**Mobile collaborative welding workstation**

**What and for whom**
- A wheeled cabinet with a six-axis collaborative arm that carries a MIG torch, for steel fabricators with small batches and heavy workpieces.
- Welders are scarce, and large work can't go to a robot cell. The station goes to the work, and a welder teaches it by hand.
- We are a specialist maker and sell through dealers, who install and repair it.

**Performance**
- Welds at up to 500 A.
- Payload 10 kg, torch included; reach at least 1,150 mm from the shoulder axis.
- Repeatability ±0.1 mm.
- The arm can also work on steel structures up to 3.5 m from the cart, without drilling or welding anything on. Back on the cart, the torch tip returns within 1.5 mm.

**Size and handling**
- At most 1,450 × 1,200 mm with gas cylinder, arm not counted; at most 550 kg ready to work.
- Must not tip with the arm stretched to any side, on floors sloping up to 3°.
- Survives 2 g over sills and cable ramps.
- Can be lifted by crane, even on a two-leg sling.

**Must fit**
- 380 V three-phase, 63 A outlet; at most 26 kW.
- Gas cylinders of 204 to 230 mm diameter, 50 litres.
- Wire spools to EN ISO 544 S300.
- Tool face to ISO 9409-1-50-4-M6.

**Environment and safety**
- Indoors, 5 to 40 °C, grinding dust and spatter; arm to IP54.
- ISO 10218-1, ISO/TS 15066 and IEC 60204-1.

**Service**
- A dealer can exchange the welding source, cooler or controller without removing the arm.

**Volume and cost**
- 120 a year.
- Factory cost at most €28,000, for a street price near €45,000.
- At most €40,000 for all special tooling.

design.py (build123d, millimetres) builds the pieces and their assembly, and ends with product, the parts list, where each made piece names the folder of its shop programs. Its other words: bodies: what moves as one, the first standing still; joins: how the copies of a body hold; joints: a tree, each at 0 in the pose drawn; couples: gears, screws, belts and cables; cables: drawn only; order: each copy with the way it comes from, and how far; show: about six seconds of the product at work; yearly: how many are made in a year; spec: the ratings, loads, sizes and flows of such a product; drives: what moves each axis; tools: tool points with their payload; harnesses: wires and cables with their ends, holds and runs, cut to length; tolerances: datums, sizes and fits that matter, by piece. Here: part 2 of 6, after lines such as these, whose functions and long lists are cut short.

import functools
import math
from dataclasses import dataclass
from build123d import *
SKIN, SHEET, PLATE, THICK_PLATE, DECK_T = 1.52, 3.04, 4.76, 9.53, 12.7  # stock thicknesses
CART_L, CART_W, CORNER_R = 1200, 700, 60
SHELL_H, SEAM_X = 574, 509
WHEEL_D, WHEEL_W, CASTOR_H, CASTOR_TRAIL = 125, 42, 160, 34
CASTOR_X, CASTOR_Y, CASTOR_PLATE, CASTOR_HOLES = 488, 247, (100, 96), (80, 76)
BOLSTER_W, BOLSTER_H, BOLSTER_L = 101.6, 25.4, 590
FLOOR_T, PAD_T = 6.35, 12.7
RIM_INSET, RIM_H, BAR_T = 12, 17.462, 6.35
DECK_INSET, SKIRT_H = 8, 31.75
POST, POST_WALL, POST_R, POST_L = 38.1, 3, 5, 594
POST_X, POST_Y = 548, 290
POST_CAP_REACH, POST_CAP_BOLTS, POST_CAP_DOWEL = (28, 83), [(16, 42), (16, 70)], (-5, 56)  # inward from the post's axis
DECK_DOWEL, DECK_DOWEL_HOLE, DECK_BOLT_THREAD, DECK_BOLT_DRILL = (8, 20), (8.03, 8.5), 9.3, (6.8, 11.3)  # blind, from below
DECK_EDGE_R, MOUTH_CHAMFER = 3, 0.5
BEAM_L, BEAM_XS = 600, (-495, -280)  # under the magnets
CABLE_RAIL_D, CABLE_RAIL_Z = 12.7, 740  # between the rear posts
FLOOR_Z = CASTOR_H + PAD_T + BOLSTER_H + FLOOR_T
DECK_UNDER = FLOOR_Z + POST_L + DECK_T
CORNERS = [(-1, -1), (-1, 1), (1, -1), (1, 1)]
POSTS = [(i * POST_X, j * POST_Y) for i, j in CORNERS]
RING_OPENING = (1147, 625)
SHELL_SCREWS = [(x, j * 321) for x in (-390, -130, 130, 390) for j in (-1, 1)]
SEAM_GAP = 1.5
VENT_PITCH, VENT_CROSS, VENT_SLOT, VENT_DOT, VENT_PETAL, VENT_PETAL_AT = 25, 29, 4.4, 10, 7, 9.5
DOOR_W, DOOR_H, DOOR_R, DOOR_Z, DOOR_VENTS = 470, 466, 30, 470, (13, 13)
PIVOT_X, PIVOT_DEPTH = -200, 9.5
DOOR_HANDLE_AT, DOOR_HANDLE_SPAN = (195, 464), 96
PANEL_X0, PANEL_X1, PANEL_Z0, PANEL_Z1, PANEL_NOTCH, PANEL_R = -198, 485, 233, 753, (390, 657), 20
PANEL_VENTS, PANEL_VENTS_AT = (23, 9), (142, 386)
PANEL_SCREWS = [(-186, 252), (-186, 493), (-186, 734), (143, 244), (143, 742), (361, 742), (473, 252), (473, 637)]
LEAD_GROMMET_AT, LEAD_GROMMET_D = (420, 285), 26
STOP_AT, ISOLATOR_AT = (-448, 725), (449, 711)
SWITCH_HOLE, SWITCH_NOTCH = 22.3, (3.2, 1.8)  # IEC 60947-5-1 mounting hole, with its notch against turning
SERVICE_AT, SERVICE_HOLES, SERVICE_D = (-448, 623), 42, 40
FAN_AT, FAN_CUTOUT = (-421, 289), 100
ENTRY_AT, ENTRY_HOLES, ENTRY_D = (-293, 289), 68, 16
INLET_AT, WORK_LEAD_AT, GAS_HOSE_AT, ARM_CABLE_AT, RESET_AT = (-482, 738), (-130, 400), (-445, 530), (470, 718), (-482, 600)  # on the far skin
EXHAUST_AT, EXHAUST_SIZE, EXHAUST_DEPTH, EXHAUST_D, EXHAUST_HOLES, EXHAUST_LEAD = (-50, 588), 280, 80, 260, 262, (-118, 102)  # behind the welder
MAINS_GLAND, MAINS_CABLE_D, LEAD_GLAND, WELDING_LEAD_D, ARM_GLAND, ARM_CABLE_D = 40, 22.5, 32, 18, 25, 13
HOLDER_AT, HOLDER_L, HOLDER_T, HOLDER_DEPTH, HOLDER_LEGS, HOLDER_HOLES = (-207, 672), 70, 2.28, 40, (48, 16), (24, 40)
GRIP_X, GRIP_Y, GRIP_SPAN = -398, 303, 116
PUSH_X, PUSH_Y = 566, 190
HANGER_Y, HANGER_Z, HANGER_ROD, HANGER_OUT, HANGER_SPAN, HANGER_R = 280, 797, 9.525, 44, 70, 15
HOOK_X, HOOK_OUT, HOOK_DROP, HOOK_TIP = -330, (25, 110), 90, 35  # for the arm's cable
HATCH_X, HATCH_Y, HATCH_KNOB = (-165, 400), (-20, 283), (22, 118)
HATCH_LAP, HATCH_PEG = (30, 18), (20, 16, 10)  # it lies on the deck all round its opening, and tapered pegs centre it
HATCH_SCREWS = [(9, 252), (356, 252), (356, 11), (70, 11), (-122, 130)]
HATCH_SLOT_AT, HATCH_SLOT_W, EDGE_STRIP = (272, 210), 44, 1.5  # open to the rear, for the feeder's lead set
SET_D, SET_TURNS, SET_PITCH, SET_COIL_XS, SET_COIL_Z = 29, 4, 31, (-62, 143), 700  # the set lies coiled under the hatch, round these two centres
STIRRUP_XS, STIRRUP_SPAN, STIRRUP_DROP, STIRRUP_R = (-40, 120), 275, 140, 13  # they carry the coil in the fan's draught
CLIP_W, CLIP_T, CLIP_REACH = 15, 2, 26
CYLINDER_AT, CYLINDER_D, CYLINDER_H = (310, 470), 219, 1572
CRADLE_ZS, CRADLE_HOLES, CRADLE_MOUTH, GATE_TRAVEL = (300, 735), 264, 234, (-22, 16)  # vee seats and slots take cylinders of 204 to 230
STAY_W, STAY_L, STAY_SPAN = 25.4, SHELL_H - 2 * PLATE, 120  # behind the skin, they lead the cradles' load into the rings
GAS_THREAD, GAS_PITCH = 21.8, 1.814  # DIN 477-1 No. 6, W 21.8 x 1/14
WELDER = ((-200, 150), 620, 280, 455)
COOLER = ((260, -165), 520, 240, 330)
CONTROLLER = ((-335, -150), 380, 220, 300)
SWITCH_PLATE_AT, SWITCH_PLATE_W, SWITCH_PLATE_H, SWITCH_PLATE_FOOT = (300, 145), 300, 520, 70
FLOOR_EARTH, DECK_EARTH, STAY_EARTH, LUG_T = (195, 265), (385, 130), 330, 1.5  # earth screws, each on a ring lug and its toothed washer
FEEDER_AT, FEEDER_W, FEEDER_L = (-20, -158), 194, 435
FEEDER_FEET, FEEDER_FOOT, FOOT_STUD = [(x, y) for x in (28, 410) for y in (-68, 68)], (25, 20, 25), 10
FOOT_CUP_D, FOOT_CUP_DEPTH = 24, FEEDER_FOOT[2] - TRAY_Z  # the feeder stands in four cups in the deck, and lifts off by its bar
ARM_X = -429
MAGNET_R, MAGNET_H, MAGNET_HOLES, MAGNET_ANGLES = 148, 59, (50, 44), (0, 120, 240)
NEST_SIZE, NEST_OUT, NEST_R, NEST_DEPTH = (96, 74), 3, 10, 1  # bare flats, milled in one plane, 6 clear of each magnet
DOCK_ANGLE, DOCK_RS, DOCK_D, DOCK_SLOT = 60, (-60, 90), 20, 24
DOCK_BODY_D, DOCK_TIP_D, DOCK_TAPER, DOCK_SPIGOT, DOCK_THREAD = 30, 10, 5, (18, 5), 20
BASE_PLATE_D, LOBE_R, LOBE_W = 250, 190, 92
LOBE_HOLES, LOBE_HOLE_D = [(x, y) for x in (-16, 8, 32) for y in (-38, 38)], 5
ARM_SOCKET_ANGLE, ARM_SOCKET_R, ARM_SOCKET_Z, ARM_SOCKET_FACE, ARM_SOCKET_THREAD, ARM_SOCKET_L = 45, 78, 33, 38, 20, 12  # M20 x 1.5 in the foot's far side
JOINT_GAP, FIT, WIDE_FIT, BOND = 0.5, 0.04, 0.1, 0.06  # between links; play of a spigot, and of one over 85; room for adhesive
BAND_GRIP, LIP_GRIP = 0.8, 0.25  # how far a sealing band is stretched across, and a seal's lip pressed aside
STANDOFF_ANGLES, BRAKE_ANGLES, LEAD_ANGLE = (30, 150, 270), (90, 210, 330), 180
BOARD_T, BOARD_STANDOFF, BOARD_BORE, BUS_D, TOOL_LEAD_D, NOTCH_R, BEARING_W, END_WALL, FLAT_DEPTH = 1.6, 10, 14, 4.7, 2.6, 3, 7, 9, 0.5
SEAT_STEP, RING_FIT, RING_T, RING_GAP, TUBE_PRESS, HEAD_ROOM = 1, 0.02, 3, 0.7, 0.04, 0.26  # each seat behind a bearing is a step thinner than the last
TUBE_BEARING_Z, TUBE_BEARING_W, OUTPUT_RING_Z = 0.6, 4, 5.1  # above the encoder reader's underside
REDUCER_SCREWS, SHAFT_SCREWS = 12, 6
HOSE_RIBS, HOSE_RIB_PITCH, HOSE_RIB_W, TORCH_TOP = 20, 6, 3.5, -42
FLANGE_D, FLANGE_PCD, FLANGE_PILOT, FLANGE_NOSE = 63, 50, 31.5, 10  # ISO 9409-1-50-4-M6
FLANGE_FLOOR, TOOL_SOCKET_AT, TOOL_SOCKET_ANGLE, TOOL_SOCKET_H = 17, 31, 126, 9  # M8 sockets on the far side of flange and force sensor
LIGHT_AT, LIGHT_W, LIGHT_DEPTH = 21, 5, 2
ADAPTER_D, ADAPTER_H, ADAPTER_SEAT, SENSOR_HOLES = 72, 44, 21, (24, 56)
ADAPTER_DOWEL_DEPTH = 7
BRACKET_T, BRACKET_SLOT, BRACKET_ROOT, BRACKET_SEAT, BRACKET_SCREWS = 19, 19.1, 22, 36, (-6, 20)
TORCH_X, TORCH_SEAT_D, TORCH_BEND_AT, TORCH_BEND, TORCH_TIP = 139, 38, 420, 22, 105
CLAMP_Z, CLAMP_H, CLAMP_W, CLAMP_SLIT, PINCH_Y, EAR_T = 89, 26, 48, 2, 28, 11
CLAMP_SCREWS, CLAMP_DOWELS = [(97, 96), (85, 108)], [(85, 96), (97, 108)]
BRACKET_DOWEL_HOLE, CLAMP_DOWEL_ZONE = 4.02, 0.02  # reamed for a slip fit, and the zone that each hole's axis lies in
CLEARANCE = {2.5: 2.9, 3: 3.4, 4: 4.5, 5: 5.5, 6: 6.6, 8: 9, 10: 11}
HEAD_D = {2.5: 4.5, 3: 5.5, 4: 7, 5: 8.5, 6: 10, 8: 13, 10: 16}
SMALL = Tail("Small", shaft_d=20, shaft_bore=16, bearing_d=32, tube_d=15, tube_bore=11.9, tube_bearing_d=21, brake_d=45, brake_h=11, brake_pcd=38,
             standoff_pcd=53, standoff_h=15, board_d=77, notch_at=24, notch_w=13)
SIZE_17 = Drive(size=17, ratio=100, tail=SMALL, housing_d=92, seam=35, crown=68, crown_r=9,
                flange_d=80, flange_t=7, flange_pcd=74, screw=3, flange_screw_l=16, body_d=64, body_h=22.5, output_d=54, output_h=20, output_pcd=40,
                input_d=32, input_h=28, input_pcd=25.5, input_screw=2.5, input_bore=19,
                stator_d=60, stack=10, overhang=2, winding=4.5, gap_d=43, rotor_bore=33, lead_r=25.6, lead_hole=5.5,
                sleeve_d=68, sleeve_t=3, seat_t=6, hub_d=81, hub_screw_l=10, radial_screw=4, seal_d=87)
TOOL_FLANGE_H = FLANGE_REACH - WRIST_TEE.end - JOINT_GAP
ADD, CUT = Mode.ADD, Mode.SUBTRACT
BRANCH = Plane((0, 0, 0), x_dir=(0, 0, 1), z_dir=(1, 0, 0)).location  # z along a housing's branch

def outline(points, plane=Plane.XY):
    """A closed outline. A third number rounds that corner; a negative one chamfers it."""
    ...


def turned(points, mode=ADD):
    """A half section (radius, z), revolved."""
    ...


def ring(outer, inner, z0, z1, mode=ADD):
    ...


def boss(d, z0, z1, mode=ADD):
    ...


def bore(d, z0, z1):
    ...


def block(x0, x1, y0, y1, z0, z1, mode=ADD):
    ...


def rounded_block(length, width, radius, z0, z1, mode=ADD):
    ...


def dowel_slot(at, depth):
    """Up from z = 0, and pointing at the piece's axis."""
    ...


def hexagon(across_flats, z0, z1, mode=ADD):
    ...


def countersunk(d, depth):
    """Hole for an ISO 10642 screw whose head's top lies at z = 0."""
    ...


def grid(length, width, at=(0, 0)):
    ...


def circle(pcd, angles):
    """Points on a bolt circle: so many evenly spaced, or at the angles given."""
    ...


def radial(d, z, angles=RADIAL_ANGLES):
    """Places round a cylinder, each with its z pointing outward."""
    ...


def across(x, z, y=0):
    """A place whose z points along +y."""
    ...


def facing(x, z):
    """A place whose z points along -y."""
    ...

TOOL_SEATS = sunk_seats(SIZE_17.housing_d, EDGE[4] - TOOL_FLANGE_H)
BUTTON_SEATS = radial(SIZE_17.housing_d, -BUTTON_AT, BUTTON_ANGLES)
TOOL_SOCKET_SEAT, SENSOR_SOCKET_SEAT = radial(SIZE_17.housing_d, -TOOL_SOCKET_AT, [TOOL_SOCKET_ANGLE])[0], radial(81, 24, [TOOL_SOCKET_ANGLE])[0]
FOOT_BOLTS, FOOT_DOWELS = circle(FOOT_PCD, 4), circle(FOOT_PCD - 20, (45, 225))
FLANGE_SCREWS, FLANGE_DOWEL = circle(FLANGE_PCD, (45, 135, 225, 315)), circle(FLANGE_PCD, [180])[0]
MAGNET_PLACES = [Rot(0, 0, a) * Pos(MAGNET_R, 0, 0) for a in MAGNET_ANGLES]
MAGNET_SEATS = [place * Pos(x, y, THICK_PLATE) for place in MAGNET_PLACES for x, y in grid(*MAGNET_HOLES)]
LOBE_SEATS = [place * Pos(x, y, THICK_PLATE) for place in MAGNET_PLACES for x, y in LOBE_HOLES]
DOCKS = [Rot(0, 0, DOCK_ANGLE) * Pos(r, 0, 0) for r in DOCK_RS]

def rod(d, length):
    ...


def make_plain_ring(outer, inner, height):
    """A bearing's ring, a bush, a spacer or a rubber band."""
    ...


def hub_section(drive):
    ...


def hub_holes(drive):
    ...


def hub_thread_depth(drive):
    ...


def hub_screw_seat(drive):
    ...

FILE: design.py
@functools.cache
def make_output_hub(drive):
    with BuildPart() as hub:
        turned(hub_section(drive))
        with Locations(circle(drive.output_pcd, REDUCER_SCREWS)):
            bore(CLEARANCE[drive.screw], drive.hub_end, -drive.output_h)
            bore(HEAD_D[drive.screw] + 1, drive.hub_end, hub_screw_seat(drive))
        with Locations(hub_holes(drive)):
            bore(drive.radial_screw, -hub_thread_depth(drive), 1)
    return hub.part


def sleeve_section(drive):
    pilot, can, seat = (drive.sleeve_d - WIDE_FIT) / 2, drive.stator_d / 2 + 3, (drive.tail.bearing_d + FIT) / 2
    stator, ledge, floor = drive.stator_d / 2, drive.stator_d / 2 - 1.4, drive.bearing_z + BEARING_W + 0.4  # the reducer locates the shaft, so its bearing stops short of this floor
    return [(drive.body_d / 2, 0, -0.5), (drive.flange_d / 2, 0), (drive.flange_d / 2, drive.sleeve_t), (pilot, drive.sleeve_t), (pilot, drive.body_h + 5, -0.4), (can, drive.body_h + 5),
            (can, drive.brake_z, -1), (seat - 2, drive.brake_z), (seat - 2, floor), (seat, floor), (seat, drive.bearing_z, -0.5),
            (ledge, drive.bearing_z), (ledge, drive.stack_top), (stator, drive.stack_top), (stator, drive.body_h + 1, -0.5), (drive.body_d / 2, drive.body_h + 1)]


def sleeve_threads(drive):
    return circle(drive.tail.standoff_pcd, STANDOFF_ANGLES) + circle(drive.tail.brake_pcd, BRAKE_ANGLES)


@functools.cache
def make_motor_sleeve(drive):
    with BuildPart() as sleeve:
        turned(sleeve_section(drive))
        with Locations(circle(drive.flange_pcd, REDUCER_SCREWS)):
            bore(CLEARANCE[drive.screw], 0, drive.sleeve_t)
        with Locations(sleeve_threads(drive)):
            bore(3, drive.bearing_z, drive.brake_z)
        with Locations(circle(2 * drive.lead_r, [LEAD_ANGLE])):
            bore(drive.lead_hole, drive.bearing_z, drive.brake_z)
    return sleeve.part


def shaft_section(drive):
    """The rotor's seat, then a shoulder and an m5 seat for the bearing, the brake disc's seat, and the encoder ring's."""
    tail, foot, bearing_end, ring_z = drive.tail, drive.input_h, drive.bearing_z + BEARING_W + 0.5, drive.shaft_top - RING_T
    collar, seat, shoulder, bearing = drive.rotor_bore / 2 + 2.5, (drive.rotor_bore - BOND) / 2, tail.shaft_d / 2 + 1.2, (tail.shaft_d + 0.012) / 2
    disc, magnet = (tail.brake_bore - FIT) / 2, (tail.motor_ring_bore - RING_FIT) / 2
    return [(drive.input_d / 2, foot - 3, -0.4), (collar, foot - 3, -0.3), (collar, foot + 2), (seat, foot + 2), (seat, drive.rotor_top, -0.5), (shoulder, drive.rotor_top),
            (shoulder, drive.bearing_z), (bearing, drive.bearing_z), (bearing, bearing_end), (disc, bearing_end + 1.5), (disc, ring_z), (magnet, ring_z),
            (magnet, drive.shaft_top, -0.3), (tail.shaft_bore / 2, drive.shaft_top, -0.3), (tail.shaft_bore / 2, foot), (drive.input_d / 2, foot)]


def brake_flat(tail):
    """From the axis to each of the two flats on which the brake disc slides."""
    return tail.brake_bore / 2 - FLAT_DEPTH


@functools.cache
def make_rotor_shaft(drive):
    r = drive.tail.shaft_d / 2
    with BuildPart() as shaft:
        turned(shaft_section(drive))
        with PolarLocations(0, 2):
            block(brake_flat(drive.tail), r, -r, r, drive.brake_z + 0.5, drive.shaft_top, CUT)
        with Locations(circle(drive.input_pcd, SHAFT_SCREWS)):
            bore(CLEARANCE[drive.input_screw], drive.input_h, drive.rotor_top)
            if drive.tail is SMALL:
                bore(HEAD_D[drive.input_screw] + HEAD_ROOM, drive.rotor_top, drive.bearing_z)
    return shaft.part


def cable_tube_section(drive):
    """Pressed into the hub at its foot; at its tail a k5 seat for the bearing, and the output ring's seat."""
    tail, top = drive.tail, drive.tube_l
    inner, hub, bearing, magnet = tail.tube_bore / 2, (tail.tube_d + TUBE_PRESS) / 2, (tail.tube_d + 0.01) / 2, (tail.output_ring_bore - RING_FIT) / 2
    hub_top = -drive.output_h - drive.tube_z
    return [(inner, 0), (hub, 0, -0.5), (hub, hub_top), (bearing, hub_top + 2), (bearing, top - RING_T), (magnet, top - RING_T), (magnet, top, -0.3), (inner, top)]


@functools.cache
def make_cable_tube(drive):
    with BuildPart() as tube:
        turned(cable_tube_section(drive))
    return tube.part


@functools.cache
def make_stator(drive):
    outer, inner, low, high = (drive.stator_d - BOND) / 2, drive.gap_d / 2, drive.stack_top - drive.stack, drive.stack_top
    with BuildPart() as stator:
        turned([(inner, low), (outer, low), (outer, high, -0.4), (inner, high)])
        for face, end in ((low, low - drive.winding), (high, high + drive.winding)):
            turned([(inner + 1.3, face), (outer - 2, face), (outer - 2, end, -1), (inner + 1.3, end, -1)])
    return stator.part


@functools.cache
def make_rotor(drive):
    inner, outer, low = drive.rotor_bore / 2, drive.gap_d / 2 - 0.6, drive.input_h + 2
    with BuildPart() as rotor:
        turned([(inner, low, -0.5), (outer, low), (outer, drive.rotor_top), (inner, drive.rotor_top)])
    return rotor.part


@functools.cache
def make_bearing_outer(tail):
    with BuildPart() as outer:
        turned([(tail.shaft_d / 2 + 2.2, 0), (tail.bearing_d / 2, 0, -0.3), (tail.bearing_d / 2, BEARING_W, -0.3), (tail.shaft_d / 2 + 2.2, BEARING_W)])
    return outer.part


@functools.cache
def make_brake_body(tail):
    with BuildPart() as body:
        ring(tail.brake_d, tail.shaft_d + 6, 0, tail.brake_h)
        bore(tail.brake_pcd - 6, 1.8, 4.2)
        bore(tail.ring_d + 2, tail.brake_h - 1, tail.brake_h)
        with Locations(circle(tail.brake_pcd, BRAKE_ANGLES)):
            bore(CLEARANCE[3], 0, tail.brake_h)
            bore(6, 6, tail.brake_h)
    return body.part


@functools.cache
def make_brake_disc(tail):
    """It floats on the shaft's flats, so that the brake grips both its faces."""
    flat = brake_flat(tail) + FIT / 2
    with BuildPart() as disc:
        boss(tail.brake_pcd - 7, 2, 4)
        boss(tail.shaft_d + 5, 2, 9)
        with BuildSketch():
            Circle(tail.brake_bore / 2)
            Rectangle(2 * flat, tail.shaft_d, mode=Mode.INTERSECT)
        extrude(amount=9, mode=CUT)
    return disc.part


def ring_screw_way(d):
    """Where an encoder ring's set screw crosses that diameter."""
    return radial(d, RING_T / 2, [180])[0]


def encoder_hub(tail, opening):
    ring(tail.ring_d, opening, 0, RING_T)
    with Locations(ring_screw_way(0)):
        bore(2, 0, tail.ring_d / 2)


@functools.cache
def make_motor_encoder_ring(tail):
    with BuildPart() as magnet:
        encoder_hub(tail, tail.motor_ring_bore)
    return magnet.part


@functools.cache
def make_output_encoder_ring(tail):
    """Its track reaches down round the tube's bearing to the reader."""
    with BuildPart() as magnet:
        encoder_hub(tail, tail.output_ring_bore)
        ring(tail.ring_d, tail.tube_bearing_d + 3.6, BOARD_T + RING_GAP - OUTPUT_RING_Z, 0)
    return magnet.part


@functools.cache
def make_encoder_reader(tail):
    with BuildPart() as reader:
        with BuildSketch():
            Circle(tail.shaft_d / 2 + 10)
            with PolarLocations(tail.standoff_pcd / 4, 3, STANDOFF_ANGLES[0]):
                SlotCenterToCenter(tail.standoff_pcd / 2, 8)
            Circle(tail.tube_bearing_d / 2 - 1, mode=CUT)
            with Locations(circle(tail.standoff_pcd, STANDOFF_ANGLES)):
                Circle(1.7, mode=CUT)
        extrude(amount=BOARD_T)
        boss(tail.tube_bearing_d + 2.6, BOARD_T, TUBE_BEARING_Z + TUBE_BEARING_W)  # the tube's bearing centres the reader on the ring
        bore(tail.tube_bearing_d + FIT, TUBE_BEARING_Z, TUBE_BEARING_Z + TUBE_BEARING_W)
    return reader.part


@functools.cache
def make_drive_board(tail):
    with BuildPart() as board:
        with BuildSketch():
            Circle(tail.board_d / 2)
            Circle(BOARD_BORE / 2, mode=CUT)
            with PolarLocations(tail.notch_at + tail.board_d / 2, 2):  # ways for the bus and for the motor's leads
                RectangleRounded(tail.board_d, tail.notch_w, NOTCH_R, mode=CUT)
            with Locations(circle(tail.standoff_pcd, STANDOFF_ANGLES)):
                Circle(1.6, mode=CUT)
            if tail.pegs:
                holes(tail.pegs, 3)
        extrude(amount=BOARD_T)
    return board.part


@functools.cache
def make_lip_seal(drive):
    outer, inner = drive.seal_d / 2, drive.hub_d / 2
    with BuildPart() as seal:
        turned([(outer, 0), (outer, 3), (outer - 1, 3), (outer - 1, 1), (inner + 1.2, 1), (inner + 0.6, 2.4), (inner - LIP_GRIP, 2.2), (inner - LIP_GRIP, 1.6), (inner + 0.6, 0)])
    return seal.part


def make_arm_socket():
    with BuildPart() as socket:
        boss(ARM_SOCKET_THREAD, 0, ARM_SOCKET_L)
        hexagon(27, -5, 0)
        boss(23, -22, -5)
        bore(19, -22, -10)
        boss(16, -21.5, -10)  # contact insert
    return socket.part


# ================================================================ Tool
def tool_flange_section():
    r, socket, top = SIZE_17.housing_d / 2, SIZE_17.hub_d / 2, -TOOL_FLANGE_H
    return [(0, -6), (FLANGE_PILOT / 2, -6), (FLANGE_PILOT / 2, 0, -0.5), (FLANGE_D / 2, 0, -0.5), (FLANGE_D / 2, -FLANGE_NOSE), (r, -FLANGE_NOSE, -1), (r, top, -0.3),
            (socket, top, -0.5), (socket, top + SIZE_17.spigot), (socket - 2, top + SIZE_17.spigot), (socket - 2, -FLANGE_FLOOR, 2), (0, -FLANGE_FLOOR)]


def make_tool_flange():
    d = SIZE_17.housing_d
    with BuildPart() as flange:
        turned(tool_flange_section())
        ring(d, d - 2 * LIGHT_DEPTH, -LIGHT_AT - LIGHT_W, -LIGHT_AT, CUT)
        with Locations(TOOL_SEATS):
            countersunk(SIZE_17.radial_screw, 7)
        with Locations(FLANGE_SCREWS):
            bore(6, -11, 0)
        with Locations(FLANGE_DOWEL):
            bore(6, -7, 0)
        with Locations(BUTTON_SEATS):
            bore(6, -10, 1)
        with Locations(TOOL_SOCKET_SEAT):
            bore(8, -10, 1)
        with Locations(LIGHT_LEAD):  # way for the light ring's leads
            bore(3, -10, 1)
    return flange.part


LIGHT_LEAD = radial(SIZE_17.housing_d, -LIGHT_AT - LIGHT_W / 2, [180])[0]


def make_wrist_button():
    with BuildPart() as button:
        turned([(0, -10), (3 - BOND / 2, -10), (3 - BOND / 2, 0), (5.5, 0), (5.5, 2.5, 1.2), (0, 2.5)])
    return button.part


def make_tool_socket():
    with BuildPart() as socket:
        turned([(0, -8), (4, -8, -0.5), (4, 0), (5, 0), (5, 2), (4, 2), (4, TOOL_SOCKET_H), (0, TOOL_SOCKET_H)])
    return socket.part


def adapter_section():
    pilot = (FLANGE_PILOT - FIT) / 2
    return [(0, -4), (pilot, -4, -0.7), (pilot, 0), (ADAPTER_D / 2, 0, -1), (ADAPTER_D / 2, ADAPTER_H, -0.5), (0, ADAPTER_H)]


def make_tool_adapter():
    with BuildPart() as adapter:
        turned(adapter_section())
        block(-ADAPTER_D, ADAPTER_D, -BRACKET_SLOT / 2, BRACKET_SLOT / 2, BRACKET_ROOT, ADAPTER_H, CUT)
        with Locations(FLANGE_SCREWS):
            bore(CLEARANCE[6], 0, ADAPTER_H)
            bore(11, ADAPTER_SEAT, ADAPTER_H)
        dowel_slot(FLANGE_DOWEL, ADAPTER_DOWEL_DEPTH)
        with Locations([(x, 0) for x in BRACKET_SCREWS]):
            bore(6, BRACKET_ROOT - 14, BRACKET_ROOT)
        with Locations(grid(*SENSOR_HOLES)):
            bore(4, ADAPTER_H - 10, ADAPTER_H)
    return adapter.part


def bracket_outline():
    foot, under = CLAMP_Z + CLAMP_H, ADAPTER_H - 1
    return [(-16, BRACKET_ROOT), (80, BRACKET_ROOT, 6), (104, 50, 6), (104, foot), (78, foot), (78, 60, 10), (63, under, 10), (-16, under)]


def make_torch_bracket():
    with BuildPart() as bracket:
        extrude(outline(bracket_outline(), Plane.XZ), BRACKET_T / 2, both=True)
        with Locations([(x, 0) for x in BRACKET_SCREWS]):
            bore(CLEARANCE[6], BRACKET_ROOT, ADAPTER_H)
            bore(11, BRACKET_SEAT, ADAPTER_H)
        with Locations([facing(x, z) for x, z in CLAMP_SCREWS]):
            bore(CLEARANCE[5], -BRACKET_T / 2, BRACKET_T / 2)
            bore(9.5, 3.5, BRACKET_T / 2)
        with Locations([facing(x, z) for x, z in CLAMP_DOWELS]):
            bore(BRACKET_DOWEL_HOLE, -BRACKET_T / 2, BRACKET_T / 2)
    return bracket.part


def clamp_outline():
    half = CLAMP_W / 2
    return [(78, half), (78, BRACKET_T / 2), (110, BRACKET_T / 2, 5.5), (110, -half, 3), (TORCH_X + EAR_T, -half, 3), (TORCH_X + half, -EAR_T, 3), (TORCH_X + half, EAR_T - 4, 3),
            (TORCH_X + EAR_T, half - 4, 5.5), (TORCH_X + EAR_T, PINCH_Y + 7, 2), (TORCH_X - EAR_T, PINCH_Y + 7, 2), (TORCH_X - EAR_T, half, 5.5)]


PINCH_SEAT = Pos(TORCH_X + EAR_T - 5, PINCH_Y, CLAMP_H / 2) * BRANCH  # behind the torch
KEY_SEAT = facing(TORCH_X, CLAMP_H / 2) * Pos(0, 0, CLAMP_W / 2)


def make_torch_clamp():
    half = CLAMP_W / 2
    with BuildPart() as clamp:
        extrude(outline(clamp_outline()), CLAMP_H)
        with Locations((TORCH_X, 0)):
            bore(TORCH_SEAT_D, 0, CLAMP_H)
        block(TORCH_X - CLAMP_SLIT / 2, TORCH_X + CLAMP_SLIT / 2, 0, PINCH_Y + 7, 0, CLAMP_H, CUT)
        with Locations(PINCH_SEAT):
            bore(5, 1 - 2 * EAR_T, 0)
            bore(CLEARANCE[5], 5 - EAR_T, 0)
            bore(9.5, 0, 5)
        with Locations(KEY_SEAT):
            bore(5, -8, 0)
        with Locations([facing(x, z - CLAMP_Z) for x, z in CLAMP_SCREWS]):
            bore(5, -half, 0)
        with Locations([facing(x, z - CLAMP_Z) for x, z in CLAMP_DOWELS]):
            bore(4, -half, 0)
    return clamp.part


def make_force_sensor():
    with BuildPart() as sensor:
        turned([(0, 0), (37, 0), (42, 4), (42, 6), (40.5, 7), (40.5, 40, -1), (0, 40)])
        with Locations(radial(78, 17, [215])):
            boss(9, 0, 7)
        with Locations(SENSOR_SOCKET_SEAT):
            boss(8, -1, TOOL_SOCKET_H)
        ring(82, 80, 13, 13.8, CUT)  # seam between its halves
        with BuildSketch(Plane(radial(81, 35, [335])[0])):  # status window
            SlotOverall(10, 3, rotation=90)
        extrude(amount=1.5, both=True, mode=CUT)
        with Locations(grid(*SENSOR_HOLES)):
            bore(CLEARANCE[4], 0, 8)
            bore(7.6, 8, 40)
    return sensor.part


def make_teaching_handle():
    with BuildPart() as handle:
        rounded_block(46, 46, 13, 8, 94)
        fillet(handle.edges().group_by(Axis.Z)[-1], 2)
        turned([(0, 0), (37, 0), (37, 2), (41, 2), (41, 8, -1), (0, 8)])
        with Locations(grid(*SENSOR_HOLES)):
            bore(7.6, 0, 8)
    return handle.part


def make_handle_keys():
    """The enabling pad."""
    with BuildPart() as keys:
        with BuildSketch(Plane.YZ.offset(12).rotated((0, 0, -20))):
            with Locations((0, 67)):
                RectangleRounded(28, 46, 5)
        extrude(amount=20)
        rounded_block(50, 50, 15, 8, 94, Mode.INTERSECT)
        rounded_block(46, 46, 13, 8, 94, CUT)
    return keys.part


def make_handle_button():
    with BuildPart() as button:
        turned([(0, 0), (5.5, 0), (5.5, 2.5, 1.2), (0, 2.5)])
    return button.part


def make_torch_body():
    seat = (TORCH_SEAT_D - FIT) / 2
    with BuildPart() as body:
        turned([(3, TORCH_TOP), (21, TORCH_TOP, 2), (26.5, -18, 20), (26.5, -6), (25.5, -5), (25.5, 72), (27, 73), (27, CLAMP_Z), (seat, CLAMP_Z), (seat, 122), (17, 122), (17, 140, -1),
                (11, 140), (11, 120), (3, 120)])
        with PolarLocations(28.5, 6, 30):  # grip flutes
            bore(13, TORCH_TOP, -16)
        ring(52, 50, 40, 41, CUT)  # seam between its shells
        block(20, 36, -9, 9, -2, 46)  # wire inching rocker
        block(20, 30, -7, 7, -20, -2)
        with Locations((36, 0, 62)):  # hanging loop
            Torus(15, 3)
        with Locations(Pos(-TORCH_X, 0, CLAMP_Z) * KEY_SEAT):  # the key screw's tip clocks the torch
            bore(5.1, -9, 0)
    return body.part


def make_torch_nut():
    with BuildPart() as nut:
        turned([(17, 122), (28, 122, -1.5), (28, 158, -3), (11.1, 158), (11.1, 146), (17, 146)])
        with PolarLocations(29.5, 10):
            bore(7, 122, 158)
    return nut.part


NOZZLE_PLACE = Pos(0, 0, TORCH_BEND_AT) * Rot(0, -TORCH_BEND, 0)


def make_torch_neck():
    with BuildPart() as neck:
        with BuildLine():
            FilletPolyline((0, 0, 120), (0, 0, TORCH_BEND_AT), (NOZZLE_PLACE * Pos(0, 0, 50)).position, radius=70)
        with BuildSketch(Plane.XY.offset(120)):
            Circle(10.95)
            Circle(2.5, mode=CUT)
        sweep()
        ring(30, 20, 140, 146)
    return neck.part


def make_gas_nozzle():
    with BuildPart() as nozzle:
        turned([(11, 22), (14.5, 22, -1.5), (14.5, 64), (10, TORCH_TIP), (8, TORCH_TIP), (11, 64)])
        for z in (27, 60):  # seams of its insulator
            ring(30, 28, z, z + 1, CUT)
    return nozzle.part


def make_contact_tip():
    with BuildPart() as tip:
        turned([(0.7, 50), (7, 50), (7, 72), (4, 76), (4, TORCH_TIP - 2, -2), (0.7, TORCH_TIP - 2)])
    return tip.part


# ================================================================ Magnetic base
def base_plate_blank():
    with BuildPart() as plate:
        with BuildSketch():
            Circle(BASE_PLATE_D / 2)
            with PolarLocations(LOBE_R / 2, len(MAGNET_ANGLES)):
                RectangleRounded(LOBE_R, LOBE_W, 6)
            with Locations(MAGNET_PLACES):
                Circle(8, mode=CUT)
        extrude(amount=THICK_PLATE)
        with Locations(FOOT_BOLTS):
            bore(10, 0, THICK_PLATE)
        with Locations(FOOT_DOWELS):
            bore(6, 0, THICK_PLATE)
        with Locations(MAGNET_SEATS):
            countersunk(6, THICK_PLATE)
        with Locations(LOBE_SEATS):
            bore(LOBE_HOLE_D, -THICK_PLATE, 0)
    return plate.part


def make_base_plate():
    with BuildPart() as plate:
        add(base_plate_blank())
        with BuildSketch():
            with Locations(DOCKS[0]):
                Circle(DOCK_D / 2)
            with Locations(DOCKS[1]):
                SlotOverall(DOCK_SLOT, DOCK_D)
        extrude(amount=THICK_PLATE, mode=CUT)
    return plate.part


def docking_pin_section():
    """From the deck's face. Its shoulder stays 1 under the base plate, so that only the magnets bear"""
    spigot, low, nose = (DOCK_SPIGOT[0] - FIT) / 2, 0.3 - DOCK_SPIGOT[1], (DOCK_D - FIT) / 2
    shoulder, top = MAGNET_H - NEST_DEPTH - 1, MAGNET_H - NEST_DEPTH + round(THICK_PLATE - 0.5)
    return [(0, low), (spigot, low, -0.5), (spigot, 0), (DOCK_BODY_D / 2, 0), (DOCK_BODY_D / 2, shoulder, -1), (nose, shoulder), (nose, top - DOCK_TAPER), (DOCK_TIP_D / 2, top), (0, top)]


@functools.cache
def make_docking_pin():
    low = docking_pin_section()[0][1]
    with BuildPart() as pin:
        turned(docking_pin_section())
        bore(10, low, low + DOCK_THREAD)
    return pin.part


@functools.cache
def make_magnet():
    with BuildPart() as magnet:
        extrude(outline([(-38, -31, 6), (33, -31), (48, 0, 60), (33, 31), (-38, 31, 6)]), -MAGNET_H)
        bore(12.2, -8, 0)
        bore(36.4, -30.2, -8)
        with Locations(grid(*MAGNET_HOLES)):
            bore(6, -13, 0)
        with Locations([across(x, -36, y) for x in (-24, 24) for y in (-31, 31)]):  # side mounting holes
            bore(6, -6, 6)
    return magnet.part


@functools.cache
def make_magnet_spindle():
    with BuildPart() as spindle:
        boss(36, -30, -8.2)  # the magnet that turns
        boss(12, -8.2, 10)
        block(-3.52, 3.52, -3.52, 3.52, 10, 24)  # square 7, tight in the handle
    return spindle.part


@functools.cache
def make_magnet_handle():
    with BuildPart() as handle:
        with Locations(across(0, 42)):
            boss(15, -41, 41)
        fillet(handle.edges().filter_by(GeomType.CIRCLE), 2)
        boss(13, 10, 42)
        block(-3.5, 3.5, -3.5, 3.5, 10, 25, CUT)
    return handle.part


# ================================================================ Chassis and deck
def holes(points, d):
    """Round holes in the sketch at hand."""
    with Locations(list(points)):
        Circle(d / 2, mode=CUT)


def cart_outline(inset):
    RectangleRounded(CART_L - 2 * inset, CART_W - 2 * inset, CORNER_R - inset)


def unit_screws(unit):
    at, length, width, _ = unit
    return grid(length + 50, width - 80, at)


UNIT_SCREWS = [p for unit in (WELDER, COOLER, CONTROLLER) for p in unit_screws(unit)]
SWITCH_PLATE_SCREWS = [(-45, y) for y in (-110, 0, 110)]
FLOOR_THREADS = UNIT_SCREWS + [(SWITCH_PLATE_AT[0] + x, SWITCH_PLATE_AT[1] + y) for x, y in SWITCH_PLATE_SCREWS] + [FLOOR_EARTH]


def make_floor():
    with BuildPart() as floor:
        with BuildSketch():
            cart_outline(RIM_INSET)
            with Locations((CYLINDER_AT[0], CYLINDER_AT[1] - 100)):  # shelf for the cylinder
                SlotCenterToCenter(200, CYLINDER_D + 20, rotation=90)
            holes(SHELL_SCREWS, CLEARANCE[5])
            holes(FLOOR_THREADS, 6)
        extrude(amount=FLOOR_T)
    return floor.part


def u_bar(inset, height):
    """Half of the cart's outline, bent from flat bar."""
    with BuildPart() as bar:
        with BuildSketch():
            cart_outline(inset)
            RectangleRounded(CART_L - 2 * (inset + BAR_T), CART_W - 2 * (inset + BAR_T), CORNER_R - inset - BAR_T, mode=CUT)
            Rectangle(CART_L, CART_W, align=(Align.MAX, Align.CENTER), mode=CUT)
        extrude(amount=height)
    return bar.part


@functools.cache
def make_rim():
    return u_bar(RIM_INSET, RIM_H)


@functools.cache
def make_deck_skirt():
    return u_bar(DECK_INSET, SKIRT_H)


@functools.cache
def make_castor_pad():
    with BuildPart() as pad:
        with BuildSketch():
            RectangleRounded(*CASTOR_PLATE, 8)
            holes(grid(*CASTOR_HOLES), 8)
        extrude(amount=PAD_T)
    return pad.part


CABLE_RAIL_L = 2 * POST_Y - POST


def make_cable_rail():
    return rod(CABLE_RAIL_D, CABLE_RAIL_L)


@functools.cache
def make_bolster():
    with BuildPart() as bolster:
        with BuildSketch(Plane.XZ):
            RectangleRounded(BOLSTER_W, BOLSTER_H, POST_R + 1)
            RectangleRounded(BOLSTER_W - 2 * PLATE, BOLSTER_H - 2 * PLATE, POST_R + 1 - PLATE, mode=CUT)
        extrude(amount=BOLSTER_L / 2, both=True)
    return bolster.part


def square_tube(length):
    with BuildPart() as tube:
        rounded_block(POST, POST, POST_R, 0, length)
        rounded_block(POST - 2 * POST_WALL, POST - 2 * POST_WALL, POST_R - POST_WALL, 0, length, CUT)
    return tube.part


POST_VENT = radial(POST, POST, [0])[0]


@functools.cache
def make_post():
    with BuildPart() as post:
        add(square_tube(POST_L))
        with Locations(POST_VENT):
            bore(5, -POST_WALL, 0)
    return post.part


@functools.cache
def make_deck_beam():
    return square_tube(BEAM_L)


@functools.cache
def make_post_cap():
    """It takes a lifting eye over the post, and the deck's own bolts and dowel beside it"""
    edge, (x, y) = -POST / 2, POST_CAP_REACH
    with BuildPart() as cap:
        with BuildSketch():
            add(outline([(edge, edge, POST_R), (x, edge, POST_R), (x, y, POST_R), (edge, y, POST_R)]))
            holes([(0, 0)], 10)
            holes(POST_CAP_BOLTS, CLEARANCE[8])
            holes([POST_CAP_DOWEL], DECK_DOWEL[0])
        extrude(amount=DECK_T)
    return cap.part


def beside_posts(points):
    return [(i * (POST_X - x), j * (POST_Y - y)) for i, j in CORNERS for x, y in points]


# Two M8 at 12 kN a corner hold 3.6 kN by friction, against 0.2 kN from the arm's 433 N m; the dowels stand at the arm's end
DECK_BOLTS, DECK_DOWELS = beside_posts(POST_CAP_BOLTS), beside_posts([POST_CAP_DOWEL])[:2]
GRIP_SCREWS = [(GRIP_X + i * GRIP_SPAN / 2, j * GRIP_Y) for j in (-1, 1) for i in (-1, 1)]
PUSH_SCREWS = [(PUSH_X, j * PUSH_Y) for j in (-1, 1)]
FOOT_CUPS = [(FEEDER_AT[0] + x, FEEDER_AT[1] + y) for x, y in FEEDER_FEET]
DECK_DOCKS = [(ARM_X + dock.position.X, dock.position.Y) for dock in DOCKS]
HATCH_AT, HATCH_SIZE = (sum(HATCH_X) / 2, sum(HATCH_Y) / 2), (HATCH_X[1] - HATCH_X[0], HATCH_Y[1] - HATCH_Y[0])

def deck_blank():
    with BuildPart() as deck:
        with BuildSketch():
            cart_outline(DECK_INSET)
            holes(POSTS, CLEARANCE[10])
            holes(GRIP_SCREWS + PUSH_SCREWS, CLEARANCE[8])
            holes([DECK_EARTH], 6)
            with Locations(HATCH_AT):  # under the hatch
                RectangleRounded(*(size - 2 * lap for size, lap in zip(HATCH_SIZE, HATCH_LAP)), 20, mode=CUT)
        extrude(amount=DECK_T)
    return deck.part


def make_deck():
    with BuildPart() as deck:
        add(deck_blank())
        fillet(deck.faces().sort_by(Axis.Z)[-1].outer_wire().edges(), DECK_EDGE_R)
        with BuildSketch(Plane.XY.offset(DECK_T)):
            with Locations((ARM_X, 0)), PolarLocations(MAGNET_R + NEST_OUT, len(MAGNET_ANGLES)):
                RectangleRounded(*NEST_SIZE, NEST_R)
        extrude(amount=-NEST_DEPTH, mode=CUT)
        for points, d, depth in ((DECK_DOCKS, *DOCK_SPIGOT), (FOOT_CUPS, FOOT_CUP_D, FOOT_CUP_DEPTH)):
            with Locations([(x, y, DECK_T) for x, y in points]):
                bore(d, -depth, 0)
                Cone(d / 2, d / 2 + MOUTH_CHAMFER, MOUTH_CHAMFER, align=(Align.CENTER, Align.CENTER, Align.MAX), mode=CUT)
        with Locations(DECK_DOCKS):
            bore(CLEARANCE[10], 0, DECK_T)
        with Locations(DECK_BOLTS):
            bore(8, 0, DECK_BOLT_THREAD)
            bore(DECK_BOLT_DRILL[0], 0, DECK_BOLT_DRILL[1])
        with Locations(DECK_DOWELS):
            bore(DECK_DOWEL_HOLE[0], 0, DECK_DOWEL_HOLE[1])
    return deck.part


def hatch_slot(width, end):
    (x, y), r = HATCH_SLOT_AT, width / 2
    with BuildSketch() as slot:
        with Locations((x, y)):
            Circle(r)
            Rectangle(end - x, width, align=(Align.MIN, Align.CENTER))
    return slot.sketch


def make_hatch():
    """The lid over the feeder's lead set. Its handle is a knob, since an eye would invite a crane hook."""
    with BuildPart() as hatch:
        with BuildSketch():
            with Locations(HATCH_AT):
                RectangleRounded(*HATCH_SIZE, 20)
            holes(HATCH_SCREWS, CLEARANCE[6])
            holes([HATCH_KNOB], CLEARANCE[10])
            add(hatch_slot(HATCH_SLOT_W, HATCH_X[1]), mode=CUT)
        extrude(amount=SHEET)
    return hatch.part


def make_hatch_knob():
    with BuildPart() as knob:
        turned([(0, -20), (5, -20, -0.9), (5, 0), (10, 0), (9, 12), (20, 18, 2), (20, 30, 6), (0, 30)])
    return knob.part


def make_hatch_grommet():
    end = HATCH_X[1] - HATCH_LAP[0] - 5
    with BuildPart() as strip:
        extrude(Pos(0, 0, -EDGE_STRIP) * hatch_slot(HATCH_SLOT_W + 10, end), SHEET + 2 * EDGE_STRIP)
        extrude(hatch_slot(HATCH_SLOT_W + 10, end), SHEET, mode=CUT)
        extrude(hatch_slot(HATCH_SLOT_W, end), SHEET)
        extrude(hatch_slot(HATCH_SLOT_W - 2 * EDGE_STRIP, end), 2 * SHEET, both=True, mode=CUT)
    return strip.part


STIRRUP_THREAD = Plane((0, -STIRRUP_SPAN / 2, SET_COIL_Z + CLIP_REACH - DECK_UNDER), (1, 0, 0), (0, 1, 0)).location


@functools.cache
def make_coil_stirrup():
    inner, outer, low = STIRRUP_SPAN / 2, STIRRUP_SPAN / 2 + BAR_T, -STIRRUP_DROP
    leg = [(outer, low, STIRRUP_R + BAR_T), (outer, 0), (inner, 0), (inner, low + BAR_T, STIRRUP_R)]
    with BuildPart() as stirrup:
        extrude(outline(leg + [(-y, *rest) for y, *rest in leg[::-1]], Plane.YZ), STAY_W / 2, both=True)
        with Locations(STIRRUP_THREAD):
            bore(6, -BAR_T, 0)
    return stirrup.part


@functools.cache
def make_lead_hanger():
    """A hook of rod for the work lead, on the deck's rear edge."""
    with BuildPart() as hanger:
        with BuildLine():
            FilletPolyline((0, 0, 0), (HANGER_OUT, 0, 0), (HANGER_OUT, 0, -HANGER_SPAN), (DECK_INSET + 1, 0, -HANGER_SPAN), radius=HANGER_R)
        with BuildSketch(Plane.YZ):
            Circle(HANGER_ROD / 2)
        sweep()
    return hanger.part


def make_cable_hook():
    (near, far), low = HOOK_OUT, -HOOK_DROP
    with BuildPart() as hook:
        with BuildLine():
            FilletPolyline((0, 0, 0), (near, 0, 0), (near, 0, low), (far, 0, low), (far, 0, low + HOOK_TIP), radius=HANGER_R)
        with BuildSketch(Plane.YZ):
            Circle(HANGER_ROD / 2)
        sweep()
    return hook.part


@functools.cache
def make_grip():
    half = GRIP_SPAN / 2
    with BuildPart() as grip:
        extrude(outline([(-half - 11, 0), (11 - half, 0), (11 - half, 33, 6), (half - 11, 33, 6), (half - 11, 0), (half + 11, 0), (half + 11, 24, 6), (half - 7, 44, 6),
                         (7 - half, 44, 6), (-half - 11, 24, 6)], Plane.XZ), 12, both=True)
        with Locations((-half, 0), (half, 0)):
            bore(8, 0, 15)
            bore(14, 22, 44)
    return grip.part


@functools.cache
def make_push_handle_support():
    with BuildPart() as support:
        extrude(outline([(-22, 0), (24, 0), (24, 10), (42, 74, 14), (8, 74, 12), (5, 44), (-10, 10), (-22, 8)], Plane.XZ), 13, both=True)
        bore(8, 0, 15)
    return support.part


def make_push_handle_tube():
    return make_plain_ring(22, 19, 2 * PUSH_Y - 26)


def castor_plate():
    rounded_block(*CASTOR_PLATE, 8, -3, 0)
    with Locations(grid(*CASTOR_HOLES)):
        bore(CLEARANCE[8], -3, 0)


def castor_legs(side_view, axle_x):
    """Two legs with the axle bolt through them."""
    for y in (-27, 24):
        extrude(outline(side_view, Plane.XZ.offset(y)), 3, dir=(0, -1, 0))
    with Locations(across(axle_x, WHEEL_D / 2 - CASTOR_H)):
        boss(10, -37, 37)
    for y in (-33, 27):
        with BuildSketch(Plane.XZ.offset(y)) as nut:
            with Locations((axle_x, WHEEL_D / 2 - CASTOR_H)):
                RegularPolygon(8, 6, major_radius=False)
        extrude(nut.sketch, 6)


@functools.cache
def make_fixed_castor():
    low = WHEEL_D / 2 - CASTOR_H - 16
    with BuildPart() as bracket:
        castor_plate()
        castor_legs([(-30, -3), (-24, low, 18), (24, low, 18), (30, -3)], 0)
        with Locations(across(0, -50)):
            bore(6, -28, 28)
    return bracket.part


@functools.cache
def make_swivel_plate():
    with BuildPart() as plate:
        castor_plate()
        turned([(0, -3), (24, -3), (30, -8), (6, -8), (6, -17.2), (9, -17.2), (7, -20), (0, -20)])
    return plate.part


@functools.cache
def make_swivel_fork():
    low = WHEEL_D / 2 - CASTOR_H - 15
    with BuildPart() as fork:
        turned([(0, -14), (32, -14), (30, -8.4), (0, -8.4)])
        block(-32, 32, -27, 27, -17, -14)
        castor_legs([(-32, -17), (-32, -34), (CASTOR_TRAIL - 10, low, 10), (CASTOR_TRAIL + 16, low, 10), (CASTOR_TRAIL + 16, -17)], CASTOR_TRAIL)
        bore(12.2, -17, -8)
        with Locations(across(42, -26)):
            boss(6, -31, 31)
        add(brake_pedal())
    return fork.part


def brake_pedal():
    with BuildPart() as pedal:
        extrude(outline([(34, -18), (34, -62, 8), (52, -62, 6), (100, -38), (104, -24), (142, -16), (142, -12), (100, -18)], Plane.XZ), 29.5, both=True)
        with Locations([across(x, z) for x, z in ((45, -53), (78, -30), (106, -21))]):  # rivet heads
            boss(8, -31, 31)
        adjuster = Pos(100, 0, -36) * Rot(0, 125, 0)  # the brake shoe's screw
        with Locations(adjuster):
            boss(6, -2, 16)
        with BuildSketch(Plane(adjuster).offset(16)):
            RegularPolygon(5, 6, major_radius=False)
        extrude(amount=4)
        block(30, 96, -27.3, 27.3, -70, -21, CUT)
        block(30, 56, -27.3, 27.3, -70, 0, CUT)
    return pedal.part


@functools.cache
def make_wheel():
    r, half = WHEEL_D / 2, WHEEL_W / 2
    with BuildPart() as wheel:
        side = [(30, half - 5), (39, half - 5), (40, half - 2), (47, half - 2), (48, half), (r, half, 9)]
        turned([(x, -z, *edge) for x, z, *edge in side] + side[::-1])
    return wheel.part


@functools.cache
def make_wheel_hub():
    with BuildPart() as hub:
        turned([(5.1, -23.8), (12, -23.8), (30, -19), (30, 19), (12, 23.8), (5.1, 23.8)])
    return hub.part


# ================================================================ Shell. Its sheets are seen from outside: y is the height, and z = 0 the outer face.
@functools.cache
def make_shell_ring():
    with BuildPart() as shell_ring:
        with BuildSketch():
            cart_outline(SKIN)
            RectangleRounded(*RING_OPENING, 10, mode=CUT)
            holes(SHELL_SCREWS, 5)
        extrude(amount=PLATE)
    return shell_ring.part


def door_opening():
    with BuildSketch() as opening:
        with Locations((0, DOOR_Z)):
            RectangleRounded(DOOR_W + 4, DOOR_H + 4, DOOR_R + 2)
    return opening.sketch


@functools.cache
def make_end_skin():
    half, back = CART_W / 2, SEAM_X - CART_L / 2
    plan = [(-half, back), (-half, 0, CORNER_R), (half, 0, CORNER_R), (half, back), (half - SKIN, back), (half - SKIN, -SKIN, CORNER_R - SKIN),
            (SKIN - half, -SKIN, CORNER_R - SKIN), (SKIN - half, back)]
    with BuildPart() as skin:
        extrude(outline(plan, Plane.XZ.offset(-FLOOR_Z)), SHELL_H, dir=(0, 1, 0))
        extrude(door_opening(), -SKIN, mode=CUT)
    return skin.part


def panel_outline(grown=0):
    x0, x1, z0, z1, r = PANEL_X0 - grown, PANEL_X1 + grown, PANEL_Z0 - grown, PANEL_Z1 + grown, max(PANEL_R + grown, 3)
    notch_x, notch_z = PANEL_NOTCH[0] + grown, PANEL_NOTCH[1] + grown
    return outline([(x0, z0, r), (x1, z0, r), (x1, notch_z, r), (notch_x, notch_z, PANEL_R - grown), (notch_x, z1, r), (x0, z1, r)])


def side_sheet():
    with Locations((0, FLOOR_Z + SHELL_H / 2)):
        Rectangle(2 * SEAM_X, SHELL_H)


HOLDER_SCREWS = [(HOLDER_AT[0], HOLDER_AT[1] + up) for up in HOLDER_HOLES]


def make_near_skin():
    with BuildPart() as skin:
        with BuildSketch():
            side_sheet()
            add(panel_outline(SEAM_GAP), mode=CUT)
            holes([STOP_AT, ISOLATOR_AT], SWITCH_HOLE)
            with Locations(STOP_AT, ISOLATOR_AT):
                Rectangle(SWITCH_NOTCH[0], SWITCH_HOLE / 2 + SWITCH_NOTCH[1], align=(Align.CENTER, Align.MIN), mode=CUT)
            holes([SERVICE_AT], SERVICE_D)
            holes([ENTRY_AT], 30)
            holes(grid(SERVICE_HOLES, SERVICE_HOLES, SERVICE_AT) + grid(ENTRY_HOLES, ENTRY_HOLES, ENTRY_AT), CLEARANCE[3])
            holes(HOLDER_SCREWS, CLEARANCE[4])
            with Locations(FAN_AT):
                Rectangle(FAN_CUTOUT, FAN_CUTOUT, mode=CUT)
            holes(grid(FAN_CUTOUT + 11, FAN_CUTOUT - 20, FAN_AT), CLEARANCE[3])
        extrude(amount=-SKIN)
    return skin.part


def make_far_skin():
    with BuildPart() as skin:
        with BuildSketch():
            side_sheet()
            holes([INLET_AT], MAINS_GLAND + 0.5)
            holes([WORK_LEAD_AT], LEAD_GLAND + 0.5)
            holes([GAS_HOSE_AT], LEAD_GROMMET_D)
            holes([ARM_CABLE_AT], ARM_GLAND + 0.5)
            holes([RESET_AT], 16.2)
            with Locations(EXHAUST_AT):
                Circle(EXHAUST_D / 2, mode=CUT)
                holes(grid(EXHAUST_HOLES, EXHAUST_HOLES), CLEARANCE[5])
                holes([EXHAUST_LEAD], 14)
        extrude(amount=-SKIN)
    return skin.part


def vent_cells(at, counts, skip=()):
    """The middle of each field of a vent, and whether it is a dot."""
    columns, rows = counts
    return {(at[0] + (i - (columns - 1) / 2) * VENT_PITCH, at[1] + (j - (rows - 1) / 2) * VENT_PITCH): (i + j) % 2
            for i in range(columns) for j in range(rows)[::-1 if i % 2 else 1] if (i, j) not in skip}


DOOR_CELLS, PANEL_CELLS = vent_cells((0, DOOR_Z), DOOR_VENTS), vent_cells(PANEL_VENTS_AT, PANEL_VENTS, skip=[(PANEL_VENTS[0] - 1, 0)])


def vented(blank, cells):
    """A face with the vent pattern: crosses with four petals, and dots, like a chessboard."""
    arm, half = VENT_CROSS / 2, VENT_SLOT / 2
    quarter = [(half, -half), (arm, -0.7 * half), (arm, 0.7 * half)]
    cross = Wire.make_polygon([Vector(p).rotate(Axis.Z, a) for a in (0, 90, 180, 270) for p in quarter])
    flower = [cross] + [Pos(p) * Wire.make_circle(VENT_PETAL / 2) for p in grid(2 * VENT_PETAL_AT, 2 * VENT_PETAL_AT)]
    dot = [Wire.make_circle(VENT_DOT / 2)]
    openings = [Pos(at) * wire for at, plain in cells.items() for wire in (dot if plain else flower)]
    return Face(blank.outer_wire(), [*blank.inner_wires(), *openings])


DOOR_HANDLE_SCREWS = [(DOOR_HANDLE_AT[0], DOOR_HANDLE_AT[1] + i * DOOR_HANDLE_SPAN / 2) for i in (-1, 1)]


@functools.cache
def make_door():
    with BuildSketch() as blank:
        with Locations((0, DOOR_Z)):
            RectangleRounded(DOOR_W, DOOR_H, DOOR_R)
        holes(DOOR_HANDLE_SCREWS, CLEARANCE[4])
    with BuildPart() as door:
        extrude(vented(blank.face(), DOOR_CELLS), SKIN, dir=(0, 0, -1), clean=False)
    return door.part


def make_side_panel():
    with BuildSketch() as blank:
        add(panel_outline())
        holes(PANEL_SCREWS, CLEARANCE[4])
        holes([LEAD_GROMMET_AT], LEAD_GROMMET_D)
    with BuildPart() as panel:
        extrude(vented(blank.face(), PANEL_CELLS), SKIN, dir=(0, 0, -1), clean=False)
    return panel.part


def make_panel_frame():
    with BuildPart() as frame:
        with BuildSketch():
            add(panel_outline(16))
            add(panel_outline(-24), mode=CUT)
            holes(PANEL_SCREWS + HOLDER_SCREWS, 4)
        extrude(amount=-PLATE)
    return frame.part


def make_entry_plate():
    with BuildPart() as plate:
        with BuildSketch():
            RectangleRounded(88, 98, 2)
            holes([(0, 0)], ENTRY_D)
            holes(grid(ENTRY_HOLES, ENTRY_HOLES), 3)
        extrude(amount=SHEET)
    return plate.part


def make_name_plate():
    with BuildPart() as plate:
        rounded_block(132, 28, 2, 0, SKIN)
    return plate.part


def make_pendant_holder():
    (back, front), t = HOLDER_LEGS, HOLDER_T
    section = [(back, 0), (0, 0, 2 * t), (0, HOLDER_DEPTH, 2 * t), (front, HOLDER_DEPTH), (front, HOLDER_DEPTH - t), (t, HOLDER_DEPTH - t, t), (t, t, t), (back, t)]
    with BuildPart() as holder:
        extrude(outline(section, Plane.YZ), HOLDER_L / 2, both=True)
        with Locations([(0, up) for up in HOLDER_HOLES]):
            bore(CLEARANCE[4], 0, t)
    return holder.part


def half_collar(back, front, travel=None):
    """A plate with a vee for one side of the cylinder, and a hole or a slot in each ear"""
    half, mouth, apex, floor = CRADLE_HOLES / 2 + 14, CRADLE_MOUTH / 2, CYLINDER_D / math.sqrt(2), CYLINDER_D / 2 + 3.5
    side = [(half, -back), (half, front, 4), (mouth, front, 2), (mouth, mouth - apex, 10), (apex - floor, -floor, 10)]
    with BuildPart() as collar:
        with BuildSketch():
            add(outline(side + [(-x, *rest) for x, *rest in side[::-1]]))
            if travel:
                with Locations([(x, sum(travel) / 2) for x, _ in circle(CRADLE_HOLES, 2)]):
                    SlotCenterToCenter(travel[1] - travel[0], CLEARANCE[8], rotation=90, mode=CUT)
            else:
                holes(circle(CRADLE_HOLES, 2), CLEARANCE[8])
        extrude(amount=PLATE)
    return collar.part


@functools.cache
def make_cylinder_cradle():
    return half_collar(CYLINDER_AT[1] - CART_W / 2, 14)


@functools.cache
def make_cylinder_gate():
    return half_collar(CYLINDER_D / 2 + 24, GATE_TRAVEL[1] + 14, GATE_TRAVEL)


STAY_THREAD = Pos(BAR_T / 2, 0, STAY_EARTH) * BRANCH


@functools.cache
def make_cradle_stay():
    with BuildPart() as stay:
        block(-BAR_T / 2, BAR_T / 2, -STAY_W / 2, STAY_W / 2, 0, STAY_L)
        with Locations(STAY_THREAD):
            bore(6, -BAR_T, 0)
    return stay.part


def make_gas_cylinder():
    r, top = CYLINDER_D / 2, CYLINDER_H
    with BuildPart() as cylinder:
        turned([(0, 0), (r, 0, 12), (r, top - 102, 52), (34, top - 102), (34, top - 54, 2), (23, top - 54), (23, top - 46), (27, top - 42), (27, top, 7), (0, top)])
        with Locations(radial(54, top - 22, [0])):  # outlet
            boss(GAS_THREAD, -5, 16)
    return cylinder.part


def make_gas_regulator():
    with BuildPart() as regulator:  # behind the valve
        hexagon(30, 0, 18)
        boss(14, 18, 80)
        boss(36, 80, 118)
        bore(GAS_THREAD, 0, 12)
        with Locations(radial(30, 100, [0])):
            boss(10, 0, 20)
    return regulator.part


@functools.cache
def make_pivot_pin():
    """The frame's half of a hidden door pivot; y = 0 is the door's edge"""
    with BuildPart() as pin:
        block(-14, 14, 5, 17, -7, PIVOT_DEPTH - SKIN)
        with Locations(across(0, 0)):
            boss(10, -5.9, 5)
            boss(6, -28, -5.9)
    return pin.part


@functools.cache
def make_pivot_lug():
    with BuildPart() as lug:
        block(-7, 7, -28, -6, -6, PIVOT_DEPTH - SKIN)
        with Locations(across(0, 0)):
            bore(6.1, -28, -6)
    return lug.part


@functools.cache
def make_door_catch():
    with BuildPart() as catch:
        rounded_block(44, 46, 3, -13, 0)
    return catch.part


@functools.cache
def make_door_handle():
    half = DOOR_HANDLE_SPAN / 2
    with BuildPart() as handle:
        with BuildLine():
            FilletPolyline((0, -half, 0), (0, -half, 22), (0, half, 22), (0, half, 0), radius=8)
        with BuildSketch():
            with Locations((0, -half)):
                Circle(5)
        sweep()
        with Locations((0, -half), (0, half)):
            bore(4, 0, 9)
    return handle.part


def make_filter_fan():
    with BuildPart() as fan:
        rounded_block(122, 122, 4, 0, 8)
        for k in range(11):  # louvres
            y = 10 * k - 54
            extrude(outline([(y, 8), (y + 7, 8), (y + 7, 4)], Plane.YZ), 52, both=True, mode=CUT)
        rounded_block(FAN_CUTOUT - 1, FAN_CUTOUT - 1, 4, -36, 0)
        ring(88, 38, -36, 5, CUT)
        with Locations(grid(FAN_CUTOUT + 11, FAN_CUTOUT - 20)):
            bore(3, 0, 7.2)
    return fan.part


def make_exhaust_fan():
    """Its frame, with the ring slots of the finger guard on each face"""
    with BuildPart() as fan:
        with BuildSketch():
            RectangleRounded(EXHAUST_SIZE, EXHAUST_SIZE, 8)
            for r in range(EXHAUST_D // 2, 50, -10):
                Circle(r, mode=CUT)
                Circle(r - 8)
            for angle in (45, 135):
                Rectangle(EXHAUST_D + 2, 6, rotation=angle)
        extrude(amount=EXHAUST_DEPTH)
        ring(EXHAUST_D + 6, 100, 3, EXHAUST_DEPTH - 3, CUT)
        with Locations(grid(EXHAUST_HOLES, EXHAUST_HOLES)):
            bore(5, 0, 12)
        with Locations(EXHAUST_LEAD):
            boss(13, -6, 0)
    return fan.part
